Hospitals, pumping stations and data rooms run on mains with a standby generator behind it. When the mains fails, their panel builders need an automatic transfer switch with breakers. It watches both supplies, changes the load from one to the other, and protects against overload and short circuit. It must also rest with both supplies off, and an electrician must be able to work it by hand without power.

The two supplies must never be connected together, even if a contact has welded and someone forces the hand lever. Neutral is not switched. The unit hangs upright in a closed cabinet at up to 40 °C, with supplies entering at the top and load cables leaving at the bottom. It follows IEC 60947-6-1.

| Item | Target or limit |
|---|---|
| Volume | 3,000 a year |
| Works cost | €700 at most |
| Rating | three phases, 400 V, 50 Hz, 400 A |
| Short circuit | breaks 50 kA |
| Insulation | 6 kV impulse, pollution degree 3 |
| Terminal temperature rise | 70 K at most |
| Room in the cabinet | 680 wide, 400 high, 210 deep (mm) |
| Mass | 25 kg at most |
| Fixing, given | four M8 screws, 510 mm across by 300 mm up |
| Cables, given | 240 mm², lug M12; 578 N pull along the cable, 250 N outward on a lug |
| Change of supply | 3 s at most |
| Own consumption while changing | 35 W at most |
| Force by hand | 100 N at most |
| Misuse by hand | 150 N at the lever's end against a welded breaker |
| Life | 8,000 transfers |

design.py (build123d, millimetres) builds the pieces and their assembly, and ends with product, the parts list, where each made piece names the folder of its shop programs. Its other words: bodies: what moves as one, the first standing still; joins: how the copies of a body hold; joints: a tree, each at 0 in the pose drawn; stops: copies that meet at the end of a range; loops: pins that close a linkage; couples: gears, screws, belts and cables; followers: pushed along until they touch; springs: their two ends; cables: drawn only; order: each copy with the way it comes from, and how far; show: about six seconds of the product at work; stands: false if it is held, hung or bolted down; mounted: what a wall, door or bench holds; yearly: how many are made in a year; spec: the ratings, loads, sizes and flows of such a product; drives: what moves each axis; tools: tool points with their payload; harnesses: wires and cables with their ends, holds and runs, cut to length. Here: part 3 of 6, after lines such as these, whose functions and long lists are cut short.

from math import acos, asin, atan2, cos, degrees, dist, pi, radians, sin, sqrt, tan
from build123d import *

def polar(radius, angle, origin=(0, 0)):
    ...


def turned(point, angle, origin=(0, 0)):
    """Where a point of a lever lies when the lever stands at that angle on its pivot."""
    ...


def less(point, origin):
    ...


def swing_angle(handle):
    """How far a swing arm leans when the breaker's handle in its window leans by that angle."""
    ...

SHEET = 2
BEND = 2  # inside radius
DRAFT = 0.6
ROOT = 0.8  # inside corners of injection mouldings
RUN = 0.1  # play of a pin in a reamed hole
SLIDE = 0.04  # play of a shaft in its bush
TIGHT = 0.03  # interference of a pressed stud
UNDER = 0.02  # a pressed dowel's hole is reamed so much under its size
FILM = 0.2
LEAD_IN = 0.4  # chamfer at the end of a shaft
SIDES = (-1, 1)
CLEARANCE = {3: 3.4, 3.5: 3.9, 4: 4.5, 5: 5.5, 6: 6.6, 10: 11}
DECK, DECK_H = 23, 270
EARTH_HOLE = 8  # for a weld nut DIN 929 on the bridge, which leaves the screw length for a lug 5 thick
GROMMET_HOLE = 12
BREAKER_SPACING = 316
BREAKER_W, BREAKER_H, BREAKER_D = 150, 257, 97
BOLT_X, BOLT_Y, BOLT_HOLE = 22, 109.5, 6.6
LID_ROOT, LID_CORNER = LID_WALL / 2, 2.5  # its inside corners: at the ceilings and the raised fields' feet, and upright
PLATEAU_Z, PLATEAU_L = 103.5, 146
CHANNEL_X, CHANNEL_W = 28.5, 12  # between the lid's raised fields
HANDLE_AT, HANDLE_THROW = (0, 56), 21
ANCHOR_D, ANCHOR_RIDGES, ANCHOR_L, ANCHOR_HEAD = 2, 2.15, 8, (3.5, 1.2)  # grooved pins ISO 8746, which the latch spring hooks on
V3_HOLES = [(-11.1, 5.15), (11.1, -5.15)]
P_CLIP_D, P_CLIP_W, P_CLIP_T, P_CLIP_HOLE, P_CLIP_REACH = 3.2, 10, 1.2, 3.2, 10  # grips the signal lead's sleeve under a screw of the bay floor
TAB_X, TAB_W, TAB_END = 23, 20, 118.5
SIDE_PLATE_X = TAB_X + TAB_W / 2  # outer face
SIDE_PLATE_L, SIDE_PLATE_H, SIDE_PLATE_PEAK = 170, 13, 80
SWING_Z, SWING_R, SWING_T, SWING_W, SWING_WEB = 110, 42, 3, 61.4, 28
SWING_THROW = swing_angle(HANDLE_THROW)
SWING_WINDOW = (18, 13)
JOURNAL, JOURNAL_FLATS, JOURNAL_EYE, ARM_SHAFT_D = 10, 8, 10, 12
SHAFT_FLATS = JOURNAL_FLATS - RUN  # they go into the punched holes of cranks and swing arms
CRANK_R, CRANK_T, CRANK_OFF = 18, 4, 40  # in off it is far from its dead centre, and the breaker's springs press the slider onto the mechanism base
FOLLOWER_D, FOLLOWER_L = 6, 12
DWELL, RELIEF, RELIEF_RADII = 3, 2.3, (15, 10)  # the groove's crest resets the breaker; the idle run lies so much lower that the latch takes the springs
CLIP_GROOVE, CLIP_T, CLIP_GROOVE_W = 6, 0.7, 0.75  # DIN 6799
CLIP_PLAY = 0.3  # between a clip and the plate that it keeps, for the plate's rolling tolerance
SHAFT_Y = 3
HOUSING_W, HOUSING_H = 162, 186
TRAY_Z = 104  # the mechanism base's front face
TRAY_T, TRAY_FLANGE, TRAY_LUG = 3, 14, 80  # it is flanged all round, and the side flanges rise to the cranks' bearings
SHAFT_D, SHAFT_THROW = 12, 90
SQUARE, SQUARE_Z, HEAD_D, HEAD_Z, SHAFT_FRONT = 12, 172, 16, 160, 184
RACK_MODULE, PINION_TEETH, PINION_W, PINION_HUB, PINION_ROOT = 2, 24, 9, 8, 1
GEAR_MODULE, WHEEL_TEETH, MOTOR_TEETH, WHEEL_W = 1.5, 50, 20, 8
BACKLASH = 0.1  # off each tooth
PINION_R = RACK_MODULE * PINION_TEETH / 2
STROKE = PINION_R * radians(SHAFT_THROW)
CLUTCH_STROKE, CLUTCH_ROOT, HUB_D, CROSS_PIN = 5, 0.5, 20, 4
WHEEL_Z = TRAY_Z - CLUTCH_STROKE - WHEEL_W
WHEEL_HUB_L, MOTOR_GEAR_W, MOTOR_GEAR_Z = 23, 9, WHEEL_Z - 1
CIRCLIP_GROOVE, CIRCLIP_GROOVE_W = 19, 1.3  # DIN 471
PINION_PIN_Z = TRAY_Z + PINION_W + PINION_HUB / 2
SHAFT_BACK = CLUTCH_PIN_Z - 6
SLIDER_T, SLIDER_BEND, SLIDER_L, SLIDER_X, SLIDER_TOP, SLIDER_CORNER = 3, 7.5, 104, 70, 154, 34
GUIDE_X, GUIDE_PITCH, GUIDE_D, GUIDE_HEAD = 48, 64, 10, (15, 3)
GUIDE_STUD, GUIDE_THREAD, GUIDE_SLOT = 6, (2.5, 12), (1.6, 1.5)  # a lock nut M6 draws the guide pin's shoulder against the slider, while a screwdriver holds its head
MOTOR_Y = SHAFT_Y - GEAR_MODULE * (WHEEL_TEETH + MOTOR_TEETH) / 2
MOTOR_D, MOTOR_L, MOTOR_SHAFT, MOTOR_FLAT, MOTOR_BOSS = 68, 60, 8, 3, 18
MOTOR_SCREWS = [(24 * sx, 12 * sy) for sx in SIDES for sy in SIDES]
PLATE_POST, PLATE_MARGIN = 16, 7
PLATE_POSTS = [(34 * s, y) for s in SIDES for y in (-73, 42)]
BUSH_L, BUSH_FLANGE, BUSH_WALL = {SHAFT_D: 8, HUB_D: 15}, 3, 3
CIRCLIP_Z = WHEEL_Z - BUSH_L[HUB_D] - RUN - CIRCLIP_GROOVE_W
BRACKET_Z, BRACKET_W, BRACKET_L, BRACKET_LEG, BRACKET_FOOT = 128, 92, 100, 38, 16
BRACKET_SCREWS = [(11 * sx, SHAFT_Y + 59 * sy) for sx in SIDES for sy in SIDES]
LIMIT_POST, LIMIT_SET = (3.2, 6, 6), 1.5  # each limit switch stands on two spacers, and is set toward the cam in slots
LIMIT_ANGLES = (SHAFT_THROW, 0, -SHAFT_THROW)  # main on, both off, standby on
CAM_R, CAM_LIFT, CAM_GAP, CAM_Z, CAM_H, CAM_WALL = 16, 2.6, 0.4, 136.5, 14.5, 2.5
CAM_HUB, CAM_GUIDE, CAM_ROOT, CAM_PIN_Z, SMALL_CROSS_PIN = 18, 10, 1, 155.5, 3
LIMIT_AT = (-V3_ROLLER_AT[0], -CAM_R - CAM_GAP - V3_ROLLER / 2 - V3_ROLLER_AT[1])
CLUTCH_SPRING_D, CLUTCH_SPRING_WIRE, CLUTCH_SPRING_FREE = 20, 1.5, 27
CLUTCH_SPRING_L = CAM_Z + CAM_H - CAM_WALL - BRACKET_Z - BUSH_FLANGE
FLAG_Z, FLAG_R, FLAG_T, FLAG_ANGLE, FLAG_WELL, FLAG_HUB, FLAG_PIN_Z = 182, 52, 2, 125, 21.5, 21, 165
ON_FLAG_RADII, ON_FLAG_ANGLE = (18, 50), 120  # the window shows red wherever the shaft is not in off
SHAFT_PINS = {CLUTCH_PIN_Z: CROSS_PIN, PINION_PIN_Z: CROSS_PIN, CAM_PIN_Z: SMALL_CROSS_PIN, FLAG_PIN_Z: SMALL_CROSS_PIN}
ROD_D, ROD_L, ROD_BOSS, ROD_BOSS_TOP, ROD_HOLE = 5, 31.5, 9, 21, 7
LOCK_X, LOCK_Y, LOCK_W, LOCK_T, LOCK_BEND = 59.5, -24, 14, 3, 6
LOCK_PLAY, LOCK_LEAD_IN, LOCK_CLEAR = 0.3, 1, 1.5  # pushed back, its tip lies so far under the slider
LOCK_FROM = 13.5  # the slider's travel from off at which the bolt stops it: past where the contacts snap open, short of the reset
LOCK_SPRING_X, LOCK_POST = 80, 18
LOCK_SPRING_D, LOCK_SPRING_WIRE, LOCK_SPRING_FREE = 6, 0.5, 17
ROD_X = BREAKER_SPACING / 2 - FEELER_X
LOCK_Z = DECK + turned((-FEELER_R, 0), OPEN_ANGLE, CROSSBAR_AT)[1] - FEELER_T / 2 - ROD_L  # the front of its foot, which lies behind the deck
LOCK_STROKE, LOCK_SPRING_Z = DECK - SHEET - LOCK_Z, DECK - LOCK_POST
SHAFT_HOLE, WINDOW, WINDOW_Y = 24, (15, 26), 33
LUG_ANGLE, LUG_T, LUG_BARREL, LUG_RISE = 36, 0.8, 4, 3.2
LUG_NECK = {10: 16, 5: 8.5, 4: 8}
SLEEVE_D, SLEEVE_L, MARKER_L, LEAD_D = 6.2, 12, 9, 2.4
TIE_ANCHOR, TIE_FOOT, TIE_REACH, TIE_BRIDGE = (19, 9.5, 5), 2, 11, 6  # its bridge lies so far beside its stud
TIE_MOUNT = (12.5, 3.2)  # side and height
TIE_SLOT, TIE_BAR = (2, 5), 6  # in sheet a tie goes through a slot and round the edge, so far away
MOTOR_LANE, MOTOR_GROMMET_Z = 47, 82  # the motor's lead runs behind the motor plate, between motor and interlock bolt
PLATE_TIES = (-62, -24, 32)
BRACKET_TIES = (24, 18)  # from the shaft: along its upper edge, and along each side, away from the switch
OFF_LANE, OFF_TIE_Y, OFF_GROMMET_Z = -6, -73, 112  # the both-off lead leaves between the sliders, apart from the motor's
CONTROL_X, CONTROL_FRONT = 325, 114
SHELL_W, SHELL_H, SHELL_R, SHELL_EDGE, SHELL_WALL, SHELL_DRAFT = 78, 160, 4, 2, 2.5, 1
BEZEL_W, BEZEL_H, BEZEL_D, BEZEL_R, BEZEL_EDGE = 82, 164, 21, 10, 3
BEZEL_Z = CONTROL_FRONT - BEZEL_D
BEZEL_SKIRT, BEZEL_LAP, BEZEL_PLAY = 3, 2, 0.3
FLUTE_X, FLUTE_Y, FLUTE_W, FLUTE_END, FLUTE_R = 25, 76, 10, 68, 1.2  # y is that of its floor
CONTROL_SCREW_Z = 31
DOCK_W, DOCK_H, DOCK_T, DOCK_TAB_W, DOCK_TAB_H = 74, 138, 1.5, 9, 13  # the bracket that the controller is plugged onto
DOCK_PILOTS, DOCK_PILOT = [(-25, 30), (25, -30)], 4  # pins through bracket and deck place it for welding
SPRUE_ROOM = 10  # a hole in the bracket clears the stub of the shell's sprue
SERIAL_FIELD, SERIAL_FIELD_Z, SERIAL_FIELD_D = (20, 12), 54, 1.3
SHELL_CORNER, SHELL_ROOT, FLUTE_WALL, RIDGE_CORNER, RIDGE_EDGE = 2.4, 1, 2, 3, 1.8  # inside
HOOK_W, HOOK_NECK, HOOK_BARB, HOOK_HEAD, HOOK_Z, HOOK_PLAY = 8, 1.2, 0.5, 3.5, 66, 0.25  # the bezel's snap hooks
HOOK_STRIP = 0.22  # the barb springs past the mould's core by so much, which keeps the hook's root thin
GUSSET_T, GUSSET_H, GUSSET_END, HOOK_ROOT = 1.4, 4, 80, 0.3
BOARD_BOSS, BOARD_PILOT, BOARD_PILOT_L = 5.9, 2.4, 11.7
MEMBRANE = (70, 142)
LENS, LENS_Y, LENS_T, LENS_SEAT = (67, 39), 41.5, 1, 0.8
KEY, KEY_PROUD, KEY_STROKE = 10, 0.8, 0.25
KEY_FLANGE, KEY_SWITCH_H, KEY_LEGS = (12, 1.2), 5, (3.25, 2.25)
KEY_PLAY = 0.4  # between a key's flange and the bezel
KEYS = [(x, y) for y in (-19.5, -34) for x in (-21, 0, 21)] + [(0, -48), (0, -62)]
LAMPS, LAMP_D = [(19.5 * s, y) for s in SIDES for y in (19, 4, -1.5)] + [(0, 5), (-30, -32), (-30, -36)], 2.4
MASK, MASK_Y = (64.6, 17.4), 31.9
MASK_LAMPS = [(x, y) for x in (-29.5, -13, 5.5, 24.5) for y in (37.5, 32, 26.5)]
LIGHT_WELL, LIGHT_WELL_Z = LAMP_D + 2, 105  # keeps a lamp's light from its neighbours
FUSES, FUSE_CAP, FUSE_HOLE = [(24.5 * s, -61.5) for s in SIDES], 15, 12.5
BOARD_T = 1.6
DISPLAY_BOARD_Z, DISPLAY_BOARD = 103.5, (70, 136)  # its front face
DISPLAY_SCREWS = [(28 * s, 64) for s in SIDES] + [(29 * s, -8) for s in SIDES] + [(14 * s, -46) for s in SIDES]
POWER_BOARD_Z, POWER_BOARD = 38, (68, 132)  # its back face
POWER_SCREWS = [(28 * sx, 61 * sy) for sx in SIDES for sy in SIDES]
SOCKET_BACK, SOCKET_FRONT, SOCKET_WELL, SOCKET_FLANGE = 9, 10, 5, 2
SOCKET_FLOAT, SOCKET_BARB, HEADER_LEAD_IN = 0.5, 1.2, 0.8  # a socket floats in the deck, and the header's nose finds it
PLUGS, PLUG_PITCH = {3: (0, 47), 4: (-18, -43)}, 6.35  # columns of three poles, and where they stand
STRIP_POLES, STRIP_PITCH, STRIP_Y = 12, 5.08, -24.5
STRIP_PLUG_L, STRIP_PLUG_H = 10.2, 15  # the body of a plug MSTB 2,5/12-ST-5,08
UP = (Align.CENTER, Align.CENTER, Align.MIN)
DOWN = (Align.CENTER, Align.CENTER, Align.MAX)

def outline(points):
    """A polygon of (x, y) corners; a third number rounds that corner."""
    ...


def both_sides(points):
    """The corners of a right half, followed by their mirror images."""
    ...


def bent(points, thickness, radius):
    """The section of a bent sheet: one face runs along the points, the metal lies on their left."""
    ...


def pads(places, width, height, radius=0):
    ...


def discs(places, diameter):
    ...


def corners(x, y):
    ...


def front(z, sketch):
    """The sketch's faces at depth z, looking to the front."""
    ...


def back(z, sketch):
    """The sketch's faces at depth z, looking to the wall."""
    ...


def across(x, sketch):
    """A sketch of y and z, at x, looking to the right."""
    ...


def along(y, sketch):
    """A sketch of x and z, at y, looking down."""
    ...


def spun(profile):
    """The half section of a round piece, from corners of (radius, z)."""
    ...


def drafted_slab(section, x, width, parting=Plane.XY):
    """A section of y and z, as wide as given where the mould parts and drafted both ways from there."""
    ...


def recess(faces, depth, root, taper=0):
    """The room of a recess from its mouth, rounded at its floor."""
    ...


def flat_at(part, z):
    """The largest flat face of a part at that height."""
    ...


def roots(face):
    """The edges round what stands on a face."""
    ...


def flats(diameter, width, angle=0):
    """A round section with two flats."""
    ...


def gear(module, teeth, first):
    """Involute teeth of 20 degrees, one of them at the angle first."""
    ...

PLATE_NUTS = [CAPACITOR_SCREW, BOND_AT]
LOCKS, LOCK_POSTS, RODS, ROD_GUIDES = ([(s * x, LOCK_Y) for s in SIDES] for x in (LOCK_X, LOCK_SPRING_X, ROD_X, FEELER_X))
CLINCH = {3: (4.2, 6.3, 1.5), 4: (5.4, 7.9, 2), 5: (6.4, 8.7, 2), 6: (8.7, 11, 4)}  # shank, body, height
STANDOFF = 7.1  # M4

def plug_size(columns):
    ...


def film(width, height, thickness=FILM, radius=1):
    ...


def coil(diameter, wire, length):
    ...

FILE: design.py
# Drive

CRANK_X = HOUSING_W / 2 - TRAY_T - RUN  # its outer face
CLIP_END = 2.8  # a shaft's length beyond what its clip holds
ARM_SHAFT_L, ARM_STUD_HEAD = (BREAKER_SPACING - SWING_W) / 2 - CRANK_X, 4  # from crank to swing arm
ARM_SHAFT_GROOVES = (-CRANK_T - CLIP_PLAY - CLIP_GROOVE_W, ARM_SHAFT_L + SWING_T + CLIP_PLAY)
ARM_STUD_GROOVE = -SWING_T - CLIP_PLAY - CLIP_GROOVE_W
LIMIT_SCREWS = [turned(turned(hole, 0, LIMIT_AT), angle) for angle in LIMIT_ANGLES for hole in V3_HOLES]
TRAY_GROMMET, OFF_TIE_SCREW = (0, 78), (OFF_LANE + TIE_REACH, OFF_TIE_Y)
TRAY_THREADS = [*BRACKET_SCREWS, OFF_TIE_SCREW]
BRACKET_EDGE = BRACKET_L / 2 - SHEET - BEND - 1  # of its top, from the shaft


def make_mechanism_base():
    end, side, lug, corner = HOUSING_H / 2 - SHEET, HOUSING_W / 2, DECK + SWING_Z - TRAY_Z, TRAY_T + BEND + 1
    top, low, high = lug + JOURNAL_EYE + 1, SHAFT_Y - end + corner, SHAFT_Y + end - corner
    flange = [(low, BEND), (high, BEND), (high, TRAY_FLANGE, 3), *both_sides([(TRAY_LUG / 2, TRAY_FLANGE, 10), (JOURNAL_EYE, top, JOURNAL_EYE)]), (low, TRAY_FLANGE, 3)]
    with BuildPart() as tray:
        extrude(across(0, Pos(SHAFT_Y, 0) * bent([(end, -TRAY_FLANGE), (end, 0), (-end, 0), (-end, -TRAY_FLANGE)], TRAY_T, BEND)), side - corner, both=True)
        extrude(along(high, bent([(-side, TRAY_T), (-side, -TRAY_T), (side, -TRAY_T), (side, TRAY_T)], TRAY_T, BEND)), high - low)
        for x in (-side, side - TRAY_T):
            extrude(across(x, outline(flange) - discs([(0, lug)], JOURNAL)), TRAY_T)
        with BuildSketch():
            with Locations(*[(s * GUIDE_X, 0) for s in SIDES]):
                SlotCenterToCenter(GUIDE_PITCH + 2 * STROKE, GUIDE_D, rotation=90)
            add(pads(LOCKS, LOCK_T + 2 * LOCK_LEAD_IN, LOCK_W + 2 * LOCK_PLAY))
            add(discs([(0, SHAFT_Y)], 2 * (PINION_R + RACK_MODULE + 1)) + discs([(0, MOTOR_Y)], MOTOR_SHAFT + 2))
            add(discs(PLATE_POSTS, STANDOFF) + discs(TRAY_THREADS, 4) + discs([TRAY_GROMMET], GROMMET_HOLE))
        extrude(amount=-TRAY_T, mode=Mode.SUBTRACT)
    return tray.part


def make_motor_plate():
    (post, low), (_, high) = min(PLATE_POSTS), max(PLATE_POSTS)
    left, right, slot = post - PLATE_MARGIN, MOTOR_LANE + TIE_BAR / 2, (TIE_BAR + TIE_SLOT[0]) / 2
    with BuildPart() as plate:
        with BuildSketch():
            add(pads([((left + right) / 2, (low + high) / 2)], right - left, high - low + 2 * PLATE_MARGIN, 5))
            add(pads([(0, LOCK_Y)], 2 * (LOCK_X + PLATE_MARGIN), LOCK_W + 2 * PLATE_MARGIN, 5))  # its ears lead the interlock bolts to their slots
            add(pads(LOCKS, LOCK_T + 2 * LOCK_PLAY, LOCK_W + LOCK_LEAD_IN), mode=Mode.SUBTRACT)
            add(pads([(MOTOR_LANE - slot, y) for y in PLATE_TIES] + [(MOTOR_LANE + slot, PLATE_TIES[1])], *TIE_SLOT), mode=Mode.SUBTRACT)
            add(discs([(0, SHAFT_Y)], HUB_D + 2 * BUSH_WALL) + discs([(0, MOTOR_Y)], MOTOR_BOSS + RUN), mode=Mode.SUBTRACT)
            add(discs(PLATE_POSTS + [(x, MOTOR_Y + y) for x, y in MOTOR_SCREWS], CLEARANCE[4]) + discs(PLATE_NUTS, CLINCH[4][0]), mode=Mode.SUBTRACT)
        extrude(amount=SHEET)
    return plate.part


def make_bracket():
    end, toe, top = BRACKET_L / 2, BRACKET_L / 2 + BRACKET_FOOT, BRACKET_Z - SHEET - TRAY_Z
    (tie_x, tie_y), inset = BRACKET_TIES, TIE_BAR + TIE_SLOT[0] / 2
    with BuildPart() as bracket:
        extrude(across(0, bent([(-toe, 0), (SHEET - end, 0), (SHEET - end, top), (end - SHEET, top), (end - SHEET, 0), (toe, 0)], SHEET, BEND)), BRACKET_LEG / 2, both=True)
        extrude(front(top, pads([(0, 0)], BRACKET_W, 2 * BRACKET_EDGE, 6)), SHEET)
        with BuildSketch():
            Circle(SHAFT_D / 2 + BUSH_WALL)
            add(discs([(x, y - SHAFT_Y) for x, y in BRACKET_SCREWS], CLEARANCE[4]))
            with Locations(*[Location(at, LIMIT_ANGLES[k // 2]) for k, at in enumerate(LIMIT_SCREWS)]):
                SlotCenterToCenter(2 * LIMIT_SET, CLEARANCE[3], rotation=90)
            add(pads([(s * tie_x, BRACKET_EDGE - inset) for s in SIDES], *TIE_SLOT[::-1]))
            add(pads([(s * (BRACKET_W / 2 - inset), s * tie_y) for s in SIDES], *TIE_SLOT))
        extrude(amount=top + SHEET, mode=Mode.SUBTRACT)
    return bracket.part


def follower(handle):
    """Where the follower stands over the mechanism base when the breaker's handle is at that angle."""
    return polar(CRANK_R, CRANK_OFF - SWING_THROW + swing_angle(handle), (0, DECK + SWING_Z - TRAY_Z))


RAMP_TOP, RAMP_FOOT = less(follower(HANDLE_THROW), (-DWELL / 2, 0)), less(follower(-HANDLE_THROW), (-STROKE, 0))
RAMP_R = dist(RAMP_TOP, RAMP_FOOT) ** 2 / (2 * (RAMP_TOP[1] - RAMP_FOOT[1]))


def slider_track():
    """The follower's way: the idle run that locks the breaker off, the crest that resets it, and the ramp that closes it."""
    (y, z), (crest, trough) = RAMP_TOP, RELIEF_RADII
    slope = acos(1 - RELIEF / (crest + trough))
    ramp = degrees(asin((RAMP_FOOT[0] - y) / RAMP_R) + LEAD_IN / RAMP_R)
    with BuildLine() as track:
        idle = Line((y - DWELL / 2 - STROKE, z - RELIEF), (y - DWELL - (crest + trough) * sin(slope), z - RELIEF))
        rise = JernArc(idle @ 1, idle % 1, trough, degrees(slope))
        brow = JernArc(rise @ 1, rise % 1, crest, -degrees(slope))
        Line(brow @ 1, RAMP_TOP)
        JernArc(RAMP_TOP, (1, 0), RAMP_R, -ramp)
    return track.edges().sort_by(Axis.X)


def slider_groove():
    with BuildSketch() as groove:
        SlotArc(Wire(slider_track()), FOLLOWER_D + 2 * RUN)
    return groove.sketch


def make_right_slider(grooved=True):
    pitch, half, top = pi * RACK_MODULE, SLIDER_L / 2, SLIDER_TOP - TRAY_Z
    tip, root = PINION_R - RACK_MODULE, PINION_R + 1.25 * RACK_MODULE
    mouth, floor = (pitch / 4 + BACKLASH / 2 + (PINION_R - x) * tan(radians(20)) for x in (tip, root))
    with BuildPart() as slider:
        extrude(along(SHAFT_Y, bent([(tip, 0), (SLIDER_X, 0), (SLIDER_X, top)], SLIDER_T, SLIDER_BEND)), half, both=True)
        fillet(slider.edges().filter_by(Axis.X).group_by(Axis.Z)[-1], SLIDER_CORNER)
        with BuildSketch():
            with Locations(*[(0, SHAFT_Y + k * pitch) for k in range(-8, 9)]):
                Polygon((tip, -mouth), (root, -floor), (root, floor), (tip, mouth), align=None)
            add(pads([((tip + root) / 2, SHAFT_Y + s * half) for s in SIDES], root - tip, 2 * RACK_MODULE))  # the rack ends in whole teeth
            add(discs([(GUIDE_X, s * GUIDE_PITCH / 2) for s in SIDES], GUIDE_STUD))
        extrude(amount=SLIDER_T, mode=Mode.SUBTRACT)
        with Locations((LOCK_X - LOCK_T, LOCK_Y - LOCK_W / 2 + LOCK_FROM)):  # the interlock bolt's window runs right through the bend
            Box(SLIDER_X, STROKE - LOCK_FROM + LOCK_W + LOCK_LEAD_IN, SLIDER_BEND + 2 * SLIDER_T, align=Align.MIN, mode=Mode.SUBTRACT)
        if grooved:
            extrude(across(SLIDER_X, slider_groove()), -2 * SLIDER_T, mode=Mode.SUBTRACT)
    return slider.part


def make_left_slider(grooved=True):
    with BuildPart() as slider:
        mirror(make_right_slider(grooved), Plane.YZ)
    return slider.part


def clip_groove(z):
    """The groove of an E-clip DIN 6799 6, from z upward."""
    return front(z, discs([(0, 0)], 2 * JOURNAL) - discs([(0, 0)], CLIP_GROOVE))


def guide_pin_profile():
    tip, neck, (head, height) = GUIDE_THREAD[1], -TRAY_T - 2 * RUN, GUIDE_HEAD
    stud, runner = GUIDE_STUD / 2, GUIDE_D / 2 - RUN
    return [(0, tip), (stud - LEAD_IN, tip), (stud, tip - LEAD_IN), (stud, 0), (runner, 0), (runner, neck), (head / 2, neck),
            (head / 2, neck - height + LEAD_IN), (head / 2 - LEAD_IN, neck - height), (0, neck - height)]


def make_guide_pin():
    with BuildPart() as pin:
        revolve(spun(guide_pin_profile()), Axis.Z)
        extrude(front(guide_pin_profile()[-1][1], pads([(0, 0)], 2 * GUIDE_HEAD[0], GUIDE_SLOT[0])), GUIDE_SLOT[1], mode=Mode.SUBTRACT)
    return pin.part


def main_shaft_profile():
    shank, head, point = (SHAFT_D - SLIDE) / 2, (HEAD_D - SLIDE) / 2, SQUARE / 2 - LEAD_IN
    return [(0, SHAFT_BACK), (shank - 2 * LEAD_IN, SHAFT_BACK), (shank, SHAFT_BACK + 2 * LEAD_IN), (shank, HEAD_Z), (head, HEAD_Z),
            (head, SHAFT_FRONT - 1), (point, SHAFT_FRONT), (0, SHAFT_FRONT)]


def make_main_shaft():
    with BuildPart() as shaft:
        revolve(spun(main_shaft_profile()), Axis.Z)
        extrude(front(SQUARE_Z, discs([(0, 0)], 2 * HEAD_D) - pads([(0, 0)], SQUARE, SQUARE)), SHAFT_FRONT - SQUARE_Z, mode=Mode.SUBTRACT)
        for z, size in SHAFT_PINS.items():
            extrude(across(0, discs([(0, z)], size - UNDER)), HEAD_D, both=True, mode=Mode.SUBTRACT)
    return shaft.part


def make_pinion():
    with BuildPart() as pinion:
        extrude(gear(RACK_MODULE, PINION_TEETH, 90), PINION_W)
        Cylinder(HUB_D / 2, PINION_W + PINION_HUB, align=UP)
        chamfer(pinion.edges().sort_by(Axis.Z)[-1], LEAD_IN)
        fillet(roots(flat_at(pinion, PINION_W)), PINION_ROOT)
        Cylinder(SHAFT_D / 2, PINION_W + PINION_HUB, align=UP, mode=Mode.SUBTRACT)
        extrude(across(0, discs([(0, PINION_PIN_Z - TRAY_Z)], CROSS_PIN)), HUB_D / 2, both=True, mode=Mode.SUBTRACT)
    return pinion.part


def make_clutch_wheel():
    with BuildPart() as wheel:
        extrude(gear(GEAR_MODULE, WHEEL_TEETH, 270), WHEEL_W)
        Cylinder((HUB_D - SLIDE) / 2, WHEEL_HUB_L, align=DOWN)
        chamfer(wheel.edges().sort_by(Axis.Z)[0], LEAD_IN)
        fillet(roots(flat_at(wheel, 0)), CLUTCH_ROOT)
        Cylinder(SHAFT_D / 2, 3 * WHEEL_HUB_L, mode=Mode.SUBTRACT)
        extrude(front(CIRCLIP_Z - WHEEL_Z, discs([(0, 0)], HUB_D + 1) - discs([(0, 0)], CIRCLIP_GROOVE)), CIRCLIP_GROOVE_W, mode=Mode.SUBTRACT)
        extrude(across(0, pads([(0, -WHEEL_HUB_L)], CROSS_PIN + RUN, 2 * CROSS_PIN, CLUTCH_ROOT)), HUB_D, both=True, mode=Mode.SUBTRACT)  # the clutch pin's slot
    return wheel.part


def motor_shaft_section(play=0):
    return discs([(0, 0)], MOTOR_SHAFT - play) - pads([(MOTOR_FLAT + 1, 0)], 2 + play, MOTOR_SHAFT)


def make_motor_gear():
    with BuildPart() as motor_gear:
        extrude(gear(GEAR_MODULE, MOTOR_TEETH, 90 + 180 / MOTOR_TEETH) - motor_shaft_section(), MOTOR_GEAR_W)
    return motor_gear.part


def make_cam(drilled=True):
    lobe = [polar(r, 270 + a) for r, a in ((CAM_R, -16), (CAM_R + CAM_LIFT + 0.8, 0), (CAM_R, 16))]
    with BuildSketch() as track:
        add(outline([(0, 0), *lobe]))
        Circle(CAM_R + CAM_LIFT, mode=Mode.INTERSECT)
        Circle(CAM_R)
        fillet(track.vertices().group_by(Axis.Y)[1], 2)
    with BuildSketch() as hollow:
        Circle(CAM_R - CAM_WALL)
        add(outline(both_sides([(0, -CAM_R - 0.5, 2), polar(CAM_R - CAM_WALL, 288), (0, 0)])))  # cores out the lobe
        fillet(hollow.vertices().group_by(Axis.Y)[1], 1.5)
    with BuildPart() as cam:
        extrude(track.sketch, CAM_H, taper=DRAFT)
        extrude(hollow.sketch, CAM_H - CAM_WALL, taper=1, mode=Mode.SUBTRACT)
        extrude(back(CAM_H - CAM_WALL, discs([(0, 0)], CLUTCH_SPRING_D - 2 * CLUTCH_SPRING_WIRE - 2 * CAM_ROOT)), CAM_GUIDE, taper=DRAFT)  # guides the spring
        extrude(front(CAM_H, discs([(0, 0)], CAM_HUB)), HEAD_Z - CAM_Z - CAM_H, taper=1)
        fillet(flat_at(cam, CAM_H - CAM_WALL).edges() + roots(flat_at(cam, CAM_H)), CAM_ROOT)
        extrude(back(HEAD_Z - CAM_Z, discs([(0, 0)], SHAFT_D + 2 * RUN)), HEAD_Z - CAM_Z, taper=-DRAFT, mode=Mode.SUBTRACT)
        if drilled:
            extrude(across(0, discs([(0, CAM_PIN_Z - CAM_Z)], SMALL_CROSS_PIN)), CAM_HUB, both=True, mode=Mode.SUBTRACT)
    return cam.part


def make_indicator(drilled=True):
    well = FLAG_Z - SQUARE_Z
    with BuildPart() as indicator:
        with BuildSketch():
            Circle(FLAG_R)
            Polygon((0, 0), polar(3 * FLAG_R, 90 + FLAG_ANGLE), (0, -3 * FLAG_R), polar(3 * FLAG_R, 90 - FLAG_ANGLE), align=None, mode=Mode.SUBTRACT)
            Circle(FLAG_WELL / 2 + 2 * FLAG_T)
        extrude(amount=-FLAG_T)
        extrude(back(0, discs([(0, 0)], FLAG_WELL + 2 * FLAG_T)), well + FLAG_T, taper=1)
        extrude(back(-well, discs([(0, 0)], FLAG_HUB)), SQUARE_Z - HEAD_Z, taper=1)
        extrude(back(0, discs([(0, 0)], FLAG_WELL)), well, taper=1, mode=Mode.SUBTRACT)
        fillet(roots(flat_at(indicator, -FLAG_T)) + roots(flat_at(indicator, -well - FLAG_T)), ROOT)
        fillet(flat_at(indicator, -well).edges(), ROOT / 2)
        extrude(front(HEAD_Z - FLAG_Z, discs([(0, 0)], HEAD_D + 2 * RUN)), FLAG_Z - HEAD_Z, taper=-DRAFT, mode=Mode.SUBTRACT)
        if drilled:
            extrude(across(0, discs([(0, FLAG_PIN_Z - FLAG_Z)], SMALL_CROSS_PIN)), FLAG_HUB, both=True, mode=Mode.SUBTRACT)
    return indicator.part


def make_on_flag():
    inner, outer = ON_FLAG_RADII
    with BuildPart() as flag:
        with BuildSketch():
            Circle(outer)
            Circle(inner, mode=Mode.SUBTRACT)
            Polygon((0, 0), polar(3 * outer, 90 + ON_FLAG_ANGLE), (0, -3 * outer), polar(3 * outer, 90 - ON_FLAG_ANGLE), align=None, mode=Mode.SUBTRACT)
            fillet(vertices(), 2)
        extrude(amount=FILM)
    return flag.part


def make_off_flag():
    return film(WINDOW[0] + 4, WINDOW[1] + 4)


def make_side_plate():
    inner, half, top = SIDE_PLATE_X - SHEET, SIDE_PLATE_L / 2, SWING_Z - BREAKER_D
    waist, shoulder, edge = CHANNEL_X - CHANNEL_W / 2 + LID_ROOT + 0.25, PLATEAU_L / 2 + 3, TAB_X - TAB_W / 2
    foot = [(waist, shoulder, 2), (edge, shoulder, 2), (edge, TAB_END, 4), (SIDE_PLATE_X, TAB_END, 4), (SIDE_PLATE_X, half + 2), (inner - BEND - 1, half + 2), (inner - BEND - 1, half)]
    web = both_sides([(half, 3 * SHEET), (half, SIDE_PLATE_H, 3), (SIDE_PLATE_PEAK / 2, SIDE_PLATE_H, 10), (JOURNAL_EYE, top + JOURNAL_EYE + 1, JOURNAL_EYE)])
    with BuildPart() as plate:
        extrude(outline(foot[:-1] + [(p[0], -p[1], *p[2:]) for p in reversed(foot[:-1])]), SHEET)
        extrude(along(0, bent([(waist, 0), (SIDE_PLATE_X, 0), (SIDE_PLATE_X, 3 * SHEET)], SHEET, BEND)), half, both=True)
        extrude(across(inner, outline(web) - discs([(0, top)], JOURNAL)), SHEET)
        extrude(discs([(BOLT_X, s * BOLT_Y) for s in SIDES], BOLT_HOLE), SHEET, mode=Mode.SUBTRACT)
    return plate.part


def make_swing_arm():
    outer, top, half, boss = SWING_W / 2, SWING_R + SWING_T / 2, SWING_WEB / 2, JOURNAL / 2 + 3.5
    neck = top - 2 * SWING_T - 1
    with BuildPart() as arm:
        extrude(across(0, bent([(neck, -outer), (top, -outer), (top, outer), (neck, outer)], SWING_T, SWING_T)), half, both=True)
        with BuildSketch(Plane.XY.offset(-outer), Plane.XY.offset(outer - SWING_T)):
            add(outline(both_sides([polar(boss, -12), (half, neck - 2, 5), (half, neck)])))
            Circle(boss)
            add(flats(JOURNAL, JOURNAL_FLATS), mode=Mode.SUBTRACT)
        extrude(amount=SWING_T)
        extrude(along(top, pads([(0, 0)], SWING_WINDOW[1], SWING_WINDOW[0], 1)), SWING_T, mode=Mode.SUBTRACT)
    return arm.part


def beside_flats():
    """What is milled off a journal to leave its two flats."""
    return discs([(0, 0)], ARM_SHAFT_D) - pads([(0, 0)], SHAFT_FLATS, 2 * JOURNAL)


def arm_shaft_profile():
    journal, collar = (JOURNAL - RUN) / 2, ARM_SHAFT_D / 2
    inner, outer = -CRANK_T - CLIP_END, ARM_SHAFT_L + SWING_T + CLIP_END
    start, end = TRAY_T + 2 * RUN, BREAKER_SPACING / 2 - SIDE_PLATE_X - RUN - CRANK_X
    return [(0, inner), (journal - LEAD_IN, inner), (journal, inner + LEAD_IN), (journal, start), (collar, start),
            (collar, end), (journal, end), (journal, outer - LEAD_IN), (journal - LEAD_IN, outer), (0, outer)]


def make_arm_shaft():
    with BuildPart() as shaft:
        revolve(spun(arm_shaft_profile()), Axis.Z)
        extrude(back(0, beside_flats()), CRANK_T + CLIP_END, mode=Mode.SUBTRACT)
        extrude(front(ARM_SHAFT_L, beside_flats()), SWING_T + CLIP_END, mode=Mode.SUBTRACT)
        for z in ARM_SHAFT_GROOVES:
            extrude(clip_groove(z), CLIP_GROOVE_W, mode=Mode.SUBTRACT)
    return shaft.part


def arm_stud_profile():
    journal, head, tip, neck = (JOURNAL - RUN) / 2, ARM_SHAFT_D / 2, -SWING_T - CLIP_END, SIDE_PLATE_X + RUN - SWING_W / 2
    return [(0, tip), (journal - LEAD_IN, tip), (journal, tip + LEAD_IN), (journal, neck), (head, neck), (head, neck + ARM_STUD_HEAD), (0, neck + ARM_STUD_HEAD)]


def make_arm_stud():
    with BuildPart() as stud:
        revolve(spun(arm_stud_profile()), Axis.Z)
        extrude(back(0, beside_flats()), SWING_T + CLIP_END, mode=Mode.SUBTRACT)
        extrude(clip_groove(ARM_STUD_GROOVE), CLIP_GROOVE_W, mode=Mode.SUBTRACT)
    return stud.part

def make_crank():
    hub, eye = JOURNAL / 2 + 4, FOLLOWER_D / 2 + 4
    lean = degrees(acos((hub - eye) / CRANK_R))
    with BuildPart() as crank:
        with BuildSketch():
            Polygon(polar(hub, lean), polar(hub, -lean), polar(eye, -lean, (CRANK_R, 0)), polar(eye, lean, (CRANK_R, 0)), align=None)
            add(discs([(0, 0)], 2 * hub) + discs([(CRANK_R, 0)], 2 * eye))
            add(flats(JOURNAL, JOURNAL_FLATS, SWING_THROW - CRANK_OFF) + discs([(CRANK_R, 0)], FOLLOWER_D - UNDER), mode=Mode.SUBTRACT)
        extrude(amount=CRANK_T / 2, both=True)
    return crank.part


def make_clutch_spring():
    return coil(CLUTCH_SPRING_D, CLUTCH_SPRING_WIRE, CLUTCH_SPRING_L)


def make_interlock_bolt():
    face, tip = LOCK_X + LOCK_T / 2, TRAY_Z - LOCK_CLEAR - LOCK_Z
    with BuildPart() as bolt:
        extrude(along(0, bent([(ROD_X + ROD_D, 0), (face, 0), (face, tip)], LOCK_T, LOCK_BEND)), LOCK_W / 2, both=True)
        chamfer(bolt.edges().filter_by(Axis.X).group_by(Axis.Z)[-1], LOCK_LEAD_IN)
        fillet(bolt.edges().filter_by(Axis.Z).group_by(Axis.X)[-1], LOCK_T)
        extrude(back(0, discs([(LOCK_SPRING_X, 0)], CLINCH[3][0] + LOCK_PLAY)), LOCK_T, mode=Mode.SUBTRACT)
    return bolt.part


def make_interlock_rod():
    with BuildPart() as rod:
        Cylinder(ROD_D / 2, ROD_L, align=UP)
    return rod.part


def make_interlock_spring():
    return coil(LOCK_SPRING_D, LOCK_SPRING_WIRE, LOCK_Z - LOCK_T - LOCK_SPRING_Z)


# Controller

SHELL_BACK, SHELL_RIM = DECK + DOCK_T, BEZEL_Z + BEZEL_LAP
SHELL_FLOOR, FLUTE_BACK = SHELL_BACK + SHELL_WALL, FLUTE_Y - SHELL_WALL
FLUTES = [Location((s * FLUTE_X, 0), turn) for turn in (0, 180) for s in SIDES]
DOCK_TAB_Y, DOCK_SLOT = FLUTE_BACK - 2 * RUN, DOCK_T + CLINCH[3][2] + 0.8
FACE_Z, FACE_BACK = CONTROL_FRONT - FILM, CONTROL_FRONT - SHELL_WALL
MASK_Z, KEY_Z = FACE_Z - LENS_T, FACE_BACK - KEY_PLAY
STRIP_L, STRIP_Z = STRIP_POLES * STRIP_PITCH, POWER_BOARD_Z + BOARD_T


def strip_window():
    return pads([(STRIP_Y, STRIP_Z + STRIP_PLUG_H / 2)], STRIP_L + 1, STRIP_PLUG_H + 1, 0.5)


def dock_slots():
    return pads(corners(FLUTE_X, FLUTE_BACK - DOCK_SLOT / 2), DOCK_TAB_W + 0.6, DOCK_SLOT, ROOT / 2)


def socket_windows(margin):
    with BuildSketch() as windows:
        for columns, at in PLUGS.items():
            add(pads([at], *(size + 2 * margin for size in plug_size(columns)), 1))
    return windows.sketch


def flute_holes():
    """In a flute's floor: the fixing screw's hole, and the window that the bezel's hook snaps into."""
    return discs([(0, CONTROL_SCREW_Z)], CLEARANCE[3]) + pads([(0, HOOK_Z - HOOK_HEAD / 2)], HOOK_W, HOOK_HEAD + 2 * HOOK_PLAY, 0.3)


def make_controller_bracket():
    tabs = bent([(-DOCK_TAB_Y, DOCK_TAB_H), (-DOCK_TAB_Y, 0), (DOCK_TAB_Y, 0), (DOCK_TAB_Y, DOCK_TAB_H)], DOCK_T, DOCK_T)
    with BuildPart() as bracket:
        for s in SIDES:
            extrude(across(s * FLUTE_X, tabs), DOCK_TAB_W / 2, both=True)
        fillet(bracket.edges().filter_by(Axis.Y).group_by(Axis.Z)[-1], 2)
        extrude(pads([(0, 0)], DOCK_W, DOCK_H, 4), DOCK_T)
        extrude(socket_windows(SOCKET_FLANGE + 2 * SOCKET_FLOAT) + discs(DOCK_PILOTS, DOCK_PILOT) + discs([(0, 0)], SPRUE_ROOM), DOCK_T, mode=Mode.SUBTRACT)
        extrude(along(0, discs([(s * FLUTE_X, CONTROL_SCREW_Z - DECK) for s in SIDES], CLINCH[3][0])), DOCK_TAB_Y, both=True, mode=Mode.SUBTRACT)
    return bracket.part


def make_controller_shell():
    end, flute_l = SHELL_H / 2, FLUTE_END - DECK
    mouth = pads([(0, 0)], SHELL_W - 2 * SHELL_WALL, SHELL_H - 2 * SHELL_WALL, SHELL_CORNER)
    with BuildPart() as flute:
        add(recess(along(end, pads([(0, FLUTE_END - flute_l / 2)], FLUTE_W, flute_l, FLUTE_R)), end - FLUTE_Y, ROOT, DRAFT))
        extrude(along(FLUTE_Y, flute_holes()), SHELL_WALL)  # the hook's window
    with BuildPart() as ridge:  # the flute's back, inside the shell
        foot, rise = SHELL_FLOOR - 1, 2 * FLUTE_WALL + 0.5
        extrude(front(foot, pads([(0, FLUTE_BACK + rise / 2)], FLUTE_W + 2 * SHELL_WALL, rise)), FLUTE_END + FLUTE_WALL - foot, taper=SHELL_DRAFT)
        fillet(ridge.edges().group_by(Axis.Z)[-1].filter_by(Axis.Y), RIDGE_CORNER)
        fillet(ridge.faces().sort_by(Axis.Y)[0].edges().sort_by(Axis.Z)[1:], RIDGE_EDGE)
    with BuildPart() as shell:
        extrude(back(SHELL_RIM, pads([(0, 0)], SHELL_W, SHELL_H, SHELL_R)), SHELL_RIM - SHELL_BACK, taper=SHELL_DRAFT)
        fillet(flat_at(shell, SHELL_BACK).edges(), SHELL_EDGE)
        add(recess(back(SHELL_RIM, mouth), SHELL_RIM - SHELL_FLOOR, SHELL_ROOT, SHELL_DRAFT), mode=Mode.SUBTRACT)
        with Locations(*FLUTES):
            add(ridge.part)
        fillet(shell.edges(Select.NEW), ROOT)
        extrude(front(SHELL_FLOOR, discs(POWER_SCREWS, BOARD_BOSS + 0.2)), POWER_BOARD_Z - SHELL_FLOOR, taper=DRAFT)  # the power board's bosses
        fillet(roots(flat_at(shell, SHELL_FLOOR)), ROOT)
        with Locations(*FLUTES):
            add(flute.part, mode=Mode.SUBTRACT)
        add(recess(along(end, pads([(0, SERIAL_FIELD_Z)], *SERIAL_FIELD, 1)), SERIAL_FIELD_D, ROOT / 2), mode=Mode.SUBTRACT)
        # The board screws' pilots, and the openings for the bracket's tabs and the connectors
        with Locations(*POWER_SCREWS):
            add(recess(back(POWER_BOARD_Z, discs([(0, 0)], BOARD_PILOT)), BOARD_PILOT_L, ROOT / 2, DRAFT), mode=Mode.SUBTRACT)
        extrude(front(SHELL_BACK, dock_slots() + socket_windows(1)), SHELL_WALL + SHELL_ROOT, mode=Mode.SUBTRACT)
        extrude(across(SHELL_W / 2, strip_window()), -2 * SHELL_WALL, mode=Mode.SUBTRACT)
    return shell.part


def face_holes():
    """What passes through the bezel and its membrane."""
    return pads(KEYS, KEY + 0.5, KEY + 0.5, 2.2) + discs(LAMPS, LAMP_D) + discs(FUSES, FUSE_HOLE) + pads([(0, LENS_Y)], *(size - 2 * LENS_SEAT for size in LENS), 1)


def bezel_body(width, height, face, roll, edge):
    """The bezel's outside, or the room in it: rolled at top and bottom, and rounded at its sides."""
    with BuildPart() as body:
        extrude(front(BEZEL_Z, pads([(0, 0)], width, height)), face - BEZEL_Z, taper=SHELL_DRAFT)
        fillet(body.edges().group_by(Axis.Z)[-1].filter_by(Axis.X), roll)
        fillet(body.edges().filter_by(lambda e: abs(e.center().X) > width / 2 - 1 and e.center().Z > BEZEL_Z + 1), edge)
    return body.part


def bezel_hook():
    """A blade that passes behind a flute and snaps into its floor; two gussets stiffen all but its end."""
    neck, tip = FLUTE_BACK + (HOOK_Z - SHELL_FLOOR) * tan(radians(SHELL_DRAFT)), HOOK_Z - HOOK_HEAD
    inside, crest, lean = neck - HOOK_NECK, neck + HOOK_BARB, tan(radians(DRAFT))
    blade = [(inside - (FACE_BACK - tip) * lean, FACE_BACK), (inside, tip), (neck - 0.4, tip), (crest, HOOK_Z - 0.8), (crest, HOOK_Z), (neck, HOOK_Z),
             (crest - HOOK_STRIP, BEZEL_Z), (crest - HOOK_STRIP + (FACE_BACK - BEZEL_Z) * lean, FACE_BACK)]
    gusset = [(inside - GUSSET_H, FACE_BACK), (inside - 1, GUSSET_END + 1), (inside, GUSSET_END), (inside, FACE_BACK)]
    with BuildPart() as hook:
        add(drafted_slab(outline(blade), 0, HOOK_W, Plane.XY.offset(FACE_BACK)))
        add([drafted_slab(outline(gusset), s * (HOOK_W - GUSSET_T) / 2, GUSSET_T, Plane.XY.offset(FACE_BACK)) for s in SIDES])
        fillet(hook.edges().sort_by_distance((0, inside, (FACE_BACK + GUSSET_END) / 2))[:2], HOOK_ROOT)
    return hook.part


def make_bezel():
    with BuildPart() as bezel:
        add(bezel_body(BEZEL_W, BEZEL_H, CONTROL_FRONT, BEZEL_R, BEZEL_EDGE))
        add(bezel_body(BEZEL_W - 2 * BEZEL_SKIRT, BEZEL_H - 2 * BEZEL_SKIRT, FACE_BACK, BEZEL_R - BEZEL_SKIRT, SHELL_ROOT), mode=Mode.SUBTRACT)
        add(recess(front(BEZEL_Z, pads([(0, 0)], SHELL_W + 2 * BEZEL_PLAY, SHELL_H + 2 * BEZEL_PLAY, BEZEL_EDGE)), BEZEL_LAP, BEZEL_PLAY), mode=Mode.SUBTRACT)
        extrude(front(FACE_Z, pads([(0, 0)], MEMBRANE[0] + 0.4, MEMBRANE[1] + 0.4, 2.2)), FILM, mode=Mode.SUBTRACT)
        add(recess(back(FACE_Z, pads([(0, LENS_Y)], *(size + 2 * BEZEL_PLAY for size in LENS), 1)), LENS_T, BEZEL_PLAY), mode=Mode.SUBTRACT)
        # The display board's bosses, cored to the wall, the lamps' wells and the hooks
        extrude(front(DISPLAY_BOARD_Z, discs(DISPLAY_SCREWS, BOARD_BOSS)), FACE_BACK - DISPLAY_BOARD_Z, taper=-DRAFT)
        for lamp in LAMPS:
            extrude(back(FACE_BACK, discs([lamp], LIGHT_WELL + 0.2)), FACE_BACK - LIGHT_WELL_Z, taper=DRAFT)
        fillet(roots(flat_at(bezel, FACE_BACK)), ROOT / 2)
        with Locations(*FLUTES):
            add(bezel_hook())
        fillet(bezel.edges(Select.NEW), HOOK_ROOT)
        with Locations(*DISPLAY_SCREWS):
            add(recess(front(DISPLAY_BOARD_Z, discs([(0, 0)], BOARD_PILOT)), FACE_BACK + ROOT / 2 - DISPLAY_BOARD_Z, ROOT / 2, DRAFT), mode=Mode.SUBTRACT)
        extrude(front(FACE_BACK, face_holes()), SHELL_WALL, mode=Mode.SUBTRACT)
        extrude(back(FACE_BACK, discs(LAMPS, LAMP_D)), FACE_BACK - LIGHT_WELL_Z, taper=-DRAFT, mode=Mode.SUBTRACT)
    return bezel.part


def make_membrane():
    with BuildPart() as membrane:
        extrude(pads([(0, 0)], *MEMBRANE, 2) - face_holes(), FILM)
    return membrane.part


def make_display_window():
    return film(*LENS, LENS_T)


def make_lamp_mask():
    with BuildPart() as mask:
        extrude(back(MASK_Z, pads([(0, MASK_Y)], *MASK, 1)), LENS_T)
        extrude(front(LIGHT_WELL_Z, pads(MASK_LAMPS, LIGHT_WELL, LIGHT_WELL, 1.2)), MASK_Z - LENS_T - LIGHT_WELL_Z, taper=-DRAFT)
        fillet(roots(flat_at(mask, MASK_Z - LENS_T)), ROOT / 2)
        extrude(back(MASK_Z, pads(MASK_LAMPS, LAMP_D, LAMP_D, 0.5)), MASK_Z - LIGHT_WELL_Z, taper=DRAFT, mode=Mode.SUBTRACT)
    return mask.part


def make_key():
    flange, depth = KEY_FLANGE
    with BuildPart() as key:
        extrude(pads([(0, 0)], KEY, KEY, 2), KEY_PLAY + SHELL_WALL + KEY_PROUD, taper=1)
        fillet(key.edges().group_by(Axis.Z)[-1], 0.6)
        extrude(back(0, pads([(0, 0)], flange, flange, 2)), depth)
        extrude(front(-depth, pads([(0, 0)], KEY - 3, KEY - 3, 1)), 3, taper=1, mode=Mode.SUBTRACT)
        extrude(back(2, discs([(0, 0)], 2.6)), KEY_Z + 2 - DISPLAY_BOARD_Z - KEY_SWITCH_H, taper=1)
        fillet(flat_at(key, 3 - depth).edges(), ROOT / 2)
    return key.part


def make_display_board():
    side, end, notch = DISPLAY_BOARD[0] / 2, DISPLAY_BOARD[1] / 2, (FUSES[1][0] - 11, FUSES[1][1] + 11)
    with BuildPart() as board:
        with BuildSketch():
            add(outline(both_sides([(notch[0], -end, 1), (*notch, 1), (side, notch[1], 1), (side, end, 1)])))
            add(discs(DISPLAY_SCREWS, 3.2), mode=Mode.SUBTRACT)
        extrude(amount=BOARD_T)
    return board.part


def make_power_board():
    with BuildPart() as board:
        extrude(pads([(0, 0)], *POWER_BOARD, 1) - discs(POWER_SCREWS, 3.2), BOARD_T)
    return board.part


# Standard parts and bought units

PAN = {3: (5.6, 2.4), 4: (8, 3.1), 5: (9.5, 3.7), 6: (12, 4.6), 2.9: (5.5, 2.4), 3.5: (6.6, 2.9), 4.2: (8, 3.5)}  # head's diameter and height
NUT = {3: (5.5, 2.4), 6: (11, 5), 10: (16, 8.4), 12: (14, 3)}  # across flats, height
LOCK_NUT = {4: (7, 3.2, 5), 6: (10, 5.2, 7)}  # ISO 10511 and ISO 7040: across flats, the hexagon's height, and the whole
WASHER = {3: (3.2, 7, 0.5), 4: (4.3, 9, 0.8), 5: (5.3, 10, 1), 6: (6.4, 12, 1.6), 10: (10.5, 20, 2)}
TOOTHED_WASHER = {3: (3.2, 6, 0.4), 4: (4.3, 8, 0.5), 6: (6.4, 11, 0.7)}  # DIN 6797 A, pressed flat
CONICAL_WASHER = {5: (5.3, 11, 1.2), 6: (6.4, 14, 1.5)}  # DIN 6796, pressed flat
SOCKET_HEAD = {5: (8.5, 4), 10: (16, 8)}  # diameter and key
SPRING_WASHER = {3: (3.4, 6.2, 0.8), 6: (6.8, 11.8, 1.6), 10: (11.1, 18.1, 2.2)}


def make_pan_screw(size, length):
    """ISO 7045; the sizes that aren't whole are pointed tapping screws."""
    head, height = PAN[size]
    point = (0.1 * size, 0.8 * size) if size % 1 else (0.4 * size, 0.1 * size)
    profile = [(0, -length), (point[0], -length), (size / 2, point[1] - length), (size / 2, 0), (head / 2, 0), (head / 2, 0.5 * height, 0.3 * height), (0.3 * head, height), (0, height)]
    with BuildPart() as screw:
        revolve(spun(profile), Axis.Z)
        for plane in (Plane.XZ, Plane.YZ):
            extrude(plane * outline(both_sides([(0.08 * head, 0.4 * height), (0.27 * head, height)])), 0.06 * head, both=True, mode=Mode.SUBTRACT)
    return screw.part


def hexagon(width):
    with BuildSketch() as sketch:
        RegularPolygon(width / 2, 6, major_radius=False)
    return sketch.sketch


def hexagon_body(width, height):
    crown = [(0, 0), (width / 2, 0), (0.6 * width, 0.06 * width), (0.6 * width, height - 0.06 * width), (width / 2, height), (0, height)]
    with BuildPart() as body:
        extrude(hexagon(width), height)
        revolve(spun([(r * 0.99, z) for r, z in crown]), Axis.Z, mode=Mode.INTERSECT)
    return body.part


def make_nut(size):
    with BuildPart() as nut:
        add(hexagon_body(*NUT[size]))
        Cylinder(size / 2, NUT[size][1], align=UP, mode=Mode.SUBTRACT)
    return nut.part


def make_lock_nut(size):
    flats, body, height = LOCK_NUT[size]
    with BuildPart() as nut:
        add(hexagon_body(flats, body))
        revolve(spun([(0, body), (0.47 * flats, body), (0.47 * flats, height - 0.7), (0.4 * flats, height), (0, height)]), Axis.Z)
        Cylinder(size / 2, height, align=UP, mode=Mode.SUBTRACT)
    return nut.part


def make_weld_nut():
    with BuildPart() as nut:
        add([make_nut(6), make_ring(6, EARTH_HOLE - RUN, -0.75)])
    return nut.part


def make_breaker_bolt():
    with BuildPart() as bolt:
        Cylinder(3, 110, align=DOWN)
        chamfer(bolt.edges().sort_by(Axis.Z)[0], 0.6)
        add(hexagon_body(10, 4))
    return bolt.part


def make_socket_screw(size, length):
    head, key = SOCKET_HEAD[size]
    with BuildPart() as screw:
        Cylinder(size / 2, length, align=DOWN)
        Cylinder(head / 2, size, align=UP)
        chamfer(screw.edges().sort_by(Axis.Z)[0], 0.06 * size)
        chamfer(screw.edges().sort_by(Axis.Z)[-1], 0.09 * size)
        extrude(back(size, hexagon(key)), 0.55 * size, mode=Mode.SUBTRACT)
    return screw.part


def make_set_screw(size, length):
    with BuildPart() as screw:
        Cylinder(size / 2, length, align=DOWN)
        chamfer(screw.edges().sort_by(Axis.Z)[0], 0.12 * size)
        extrude(back(0, hexagon(size / 2)), 3, mode=Mode.SUBTRACT)
    return screw.part


def make_ring(bore, outside, height):
    with BuildPart() as ring:
        extrude(discs([(0, 0)], outside) - discs([(0, 0)], bore), height)
    return ring.part


def make_spring_washer(size):
    bore, outside, height = SPRING_WASHER[size]
    with BuildPart() as washer:
        add(make_ring(bore, outside, height))
        with Locations(Location((outside / 2, 0, height / 2), (30, 0, 0))):
            Box(outside / 2, 0.5, 4 * height, mode=Mode.SUBTRACT)
    return washer.part


def make_toothed_washer(size):
    bore, outside, height = TOOTHED_WASHER[size]
    with BuildPart() as washer:
        with BuildSketch():
            add(discs([(0, 0)], outside) - discs([(0, 0)], bore))
            with PolarLocations(outside / 2, 8):
                Rectangle((outside - bore) / 2, outside / 8, mode=Mode.SUBTRACT)
        extrude(amount=height)
    return washer.part


def make_dowel(diameter, length):
    with BuildPart() as dowel:
        Cylinder(diameter / 2, length, align=UP)
        chamfer(dowel.edges().filter_by(GeomType.CIRCLE), diameter / 10)
    return dowel.part


def make_spring_pin(diameter, length):
    """ISO 13337, as it sits in its hole."""
    with BuildPart() as pin:
        Cylinder(diameter / 2, length, align=UP)
        chamfer(pin.edges().filter_by(GeomType.CIRCLE), 0.25)
        extrude(discs([(0, 0)], diameter - 1) + pads([(0, diameter / 2)], 0.6, diameter), length, mode=Mode.SUBTRACT)
    return pin.part


def make_spring_anchor():
    shank, (head, height) = ANCHOR_D / 2, ANCHOR_HEAD
    with BuildPart() as pin:
        revolve(spun([(0, -ANCHOR_L), (0.75 * shank, -ANCHOR_L), (shank, 0.6 - ANCHOR_L), (shank, 0), (head / 2, 0), (head / 3, height, 1.5), (0, height)]), Axis.Z)
        extrude(discs([polar(ANCHOR_RIDGES / 2 - 0.15, angle) for angle in (0, 120, 240)], 0.3), 0.6 - ANCHOR_L)
    return pin.part


def make_clinch_nut(size):
    shank, body, height = CLINCH[size]
    with BuildPart() as nut:
        add([make_ring(size, body, height), make_ring(size, shank, -0.9)])
    return nut.part


def make_rivet(grip):
    profile = [(0, 1.8), (1.7, 1.8, 2), (2.65, 0), (1.5, 0), (1.5, -grip), (2.65, -grip), (1.7, -grip - 1.8, 2), (0, -grip - 1.8)]
    with BuildPart() as rivet:
        revolve(spun(profile), Axis.Z)
    return rivet.part


def make_e_clip(groove=CLIP_GROOVE, outside=2 * CLIP_GROOVE, thickness=CLIP_T):
    with BuildPart() as clip:
        with BuildSketch():
            Circle(outside / 2)
            Circle(groove / 2, mode=Mode.SUBTRACT)
            Polygon((0, -0.4 * groove), (outside / 2, -0.45 * groove), (outside / 2, 0.45 * groove), (0, 0.4 * groove), align=None, mode=Mode.SUBTRACT)
        extrude(amount=thickness)
    return clip.part


def make_circlip():
    with BuildPart() as ring:
        with BuildSketch():
            add(discs([(0, 0.5)], 23.2) + pads([(s * 3.8, -10) for s in SIDES], 4, 8))
            Circle(13.5, mode=Mode.INTERSECT)
            add(discs([(0, 0)], CIRCLIP_GROOVE) + pads([(0, -10)], 3.6, 10) + discs([(s * 3.8, -10.9) for s in SIDES], 2), mode=Mode.SUBTRACT)
        extrude(amount=1.2)
    return ring.part


def make_bush(bore):
    with BuildPart() as bush:
        add([make_ring(bore, bore + 4 * BUSH_WALL, BUSH_FLANGE), make_ring(bore, bore + 2 * BUSH_WALL + TIGHT, BUSH_FLANGE - BUSH_L[bore])])
        rims = bush.edges().filter_by(GeomType.CIRCLE).group_by(Axis.Z)
        chamfer(rims[0] + rims[-1], 0.6)
    return bush.part


def make_grommet(hole, bore, flange):
    lip, rim, waist = hole / 2 + 1.5, 0.4 * flange, hole / 2
    profile = [(bore / 2, flange), (lip, flange, rim), (lip, 0), (waist, 0), (waist, -SHEET), (lip, -SHEET), (lip, -SHEET - flange, rim), (bore / 2, -SHEET - flange)]
    with BuildPart() as grommet:
        revolve(spun(profile), Axis.Z)
    return grommet.part


def make_snap_bushing():
    bore, waist, grip = 4.5, GROMMET_HOLE / 2, -TRAY_T - RUN
    with BuildPart() as bushing:
        revolve(spun([(bore, 1.5, 0.6), (waist + 1.2, 1.5, 0.6), (waist + 1.2, 0), (waist, 0), (waist, grip), (waist + 0.4, grip), (waist - 0.4, grip - 4), (bore, grip - 4)]), Axis.Z)
        extrude(back(0, pads([(0, 0)], 2 * GROMMET_HOLE, 1) + pads([(0, 0)], 1, 2 * GROMMET_HOLE)), 4 - grip, mode=Mode.SUBTRACT)
    return bushing.part


def make_clinch_stud():
    with BuildPart() as stud:
        Cylinder(2, 10, align=UP)
        chamfer(stud.edges().sort_by(Axis.Z)[-1], LEAD_IN)
    return stud.part


def make_tie_anchor():
    length, width, height = TIE_ANCHOR
    with BuildPart() as anchor:
        extrude(pads([(TIE_REACH + (TIE_BRIDGE - length) / 2, 0)], length, width, 1) - discs([(0, 0)], 4.3), TIE_FOOT)
        extrude(pads([(TIE_REACH, 0)], TIE_BRIDGE, width, 1), height)
        extrude(across(0, pads([(0, TIE_FOOT + 0.8)], TIE_SLOT[1], 1.6)), length, mode=Mode.SUBTRACT)
    return anchor.part


def make_tie_mount():
    side, height = TIE_MOUNT
    with BuildPart() as mount:
        extrude(pads([(0, 0)], side, side, 1), 1)
        extrude(pads([(0, 0)], 4, 6), height)
        extrude(across(0, pads([(0, 1.7)], 3.2, 1.4)), side, both=True, mode=Mode.SUBTRACT)
    return mount.part


def make_p_clip():
    """About the lead, which runs along x."""
    outside = P_CLIP_D + 2 * P_CLIP_T
    legs = outline(both_sides([(P_CLIP_W / 2, -P_CLIP_REACH - P_CLIP_W / 2, 4), (P_CLIP_W / 2, 0)]))
    with BuildPart() as clip:
        extrude(front(-outside / 2, legs - discs([(0, -P_CLIP_REACH)], P_CLIP_HOLE)), 2 * P_CLIP_T)
        extrude(across(0, discs([(0, 0)], outside)), P_CLIP_W / 2, both=True)
        extrude(across(0, discs([(0, 0)], P_CLIP_D)), P_CLIP_W / 2, both=True, mode=Mode.SUBTRACT)
    return clip.part


def make_ring_lug(size):
    neck, (hole, outside, _) = LUG_NECK[size], WASHER[size]
    under = [(hole / 2 + 1, 0), (neck - 2.8, 0), (neck - 0.2, LUG_RISE - LUG_BARREL / 2 - 0.1)]
    crank = under + [(x, z + LUG_T) for x, z in reversed(under)]
    with BuildPart() as lug:
        extrude(discs([(0, 0)], min(outside + 2, 16)) - discs([(0, 0)], hole), LUG_T)
        extrude(along(0, outline(crank)), 0.4 * LUG_BARREL, both=True)
        extrude(across(neck - 0.8, discs([(0, LUG_RISE)], LUG_BARREL - 0.02) - discs([(0, LUG_RISE)], LEAD_D)), 5)
    return lug.part


def make_lug_sleeve():
    profile = [(LUG_BARREL / 2, 0), (LUG_BARREL / 2 + 0.5, 0), (SLEEVE_D / 2, 5), (SLEEVE_D / 2, SLEEVE_L - 2), (LEAD_D / 2 + 0.6, SLEEVE_L), (LEAD_D / 2 + 0.1, SLEEVE_L), (LUG_BARREL / 2, SLEEVE_L - 3)]
    with BuildPart() as sleeve:
        revolve(spun(profile), Axis.Z)
    return sleeve.part
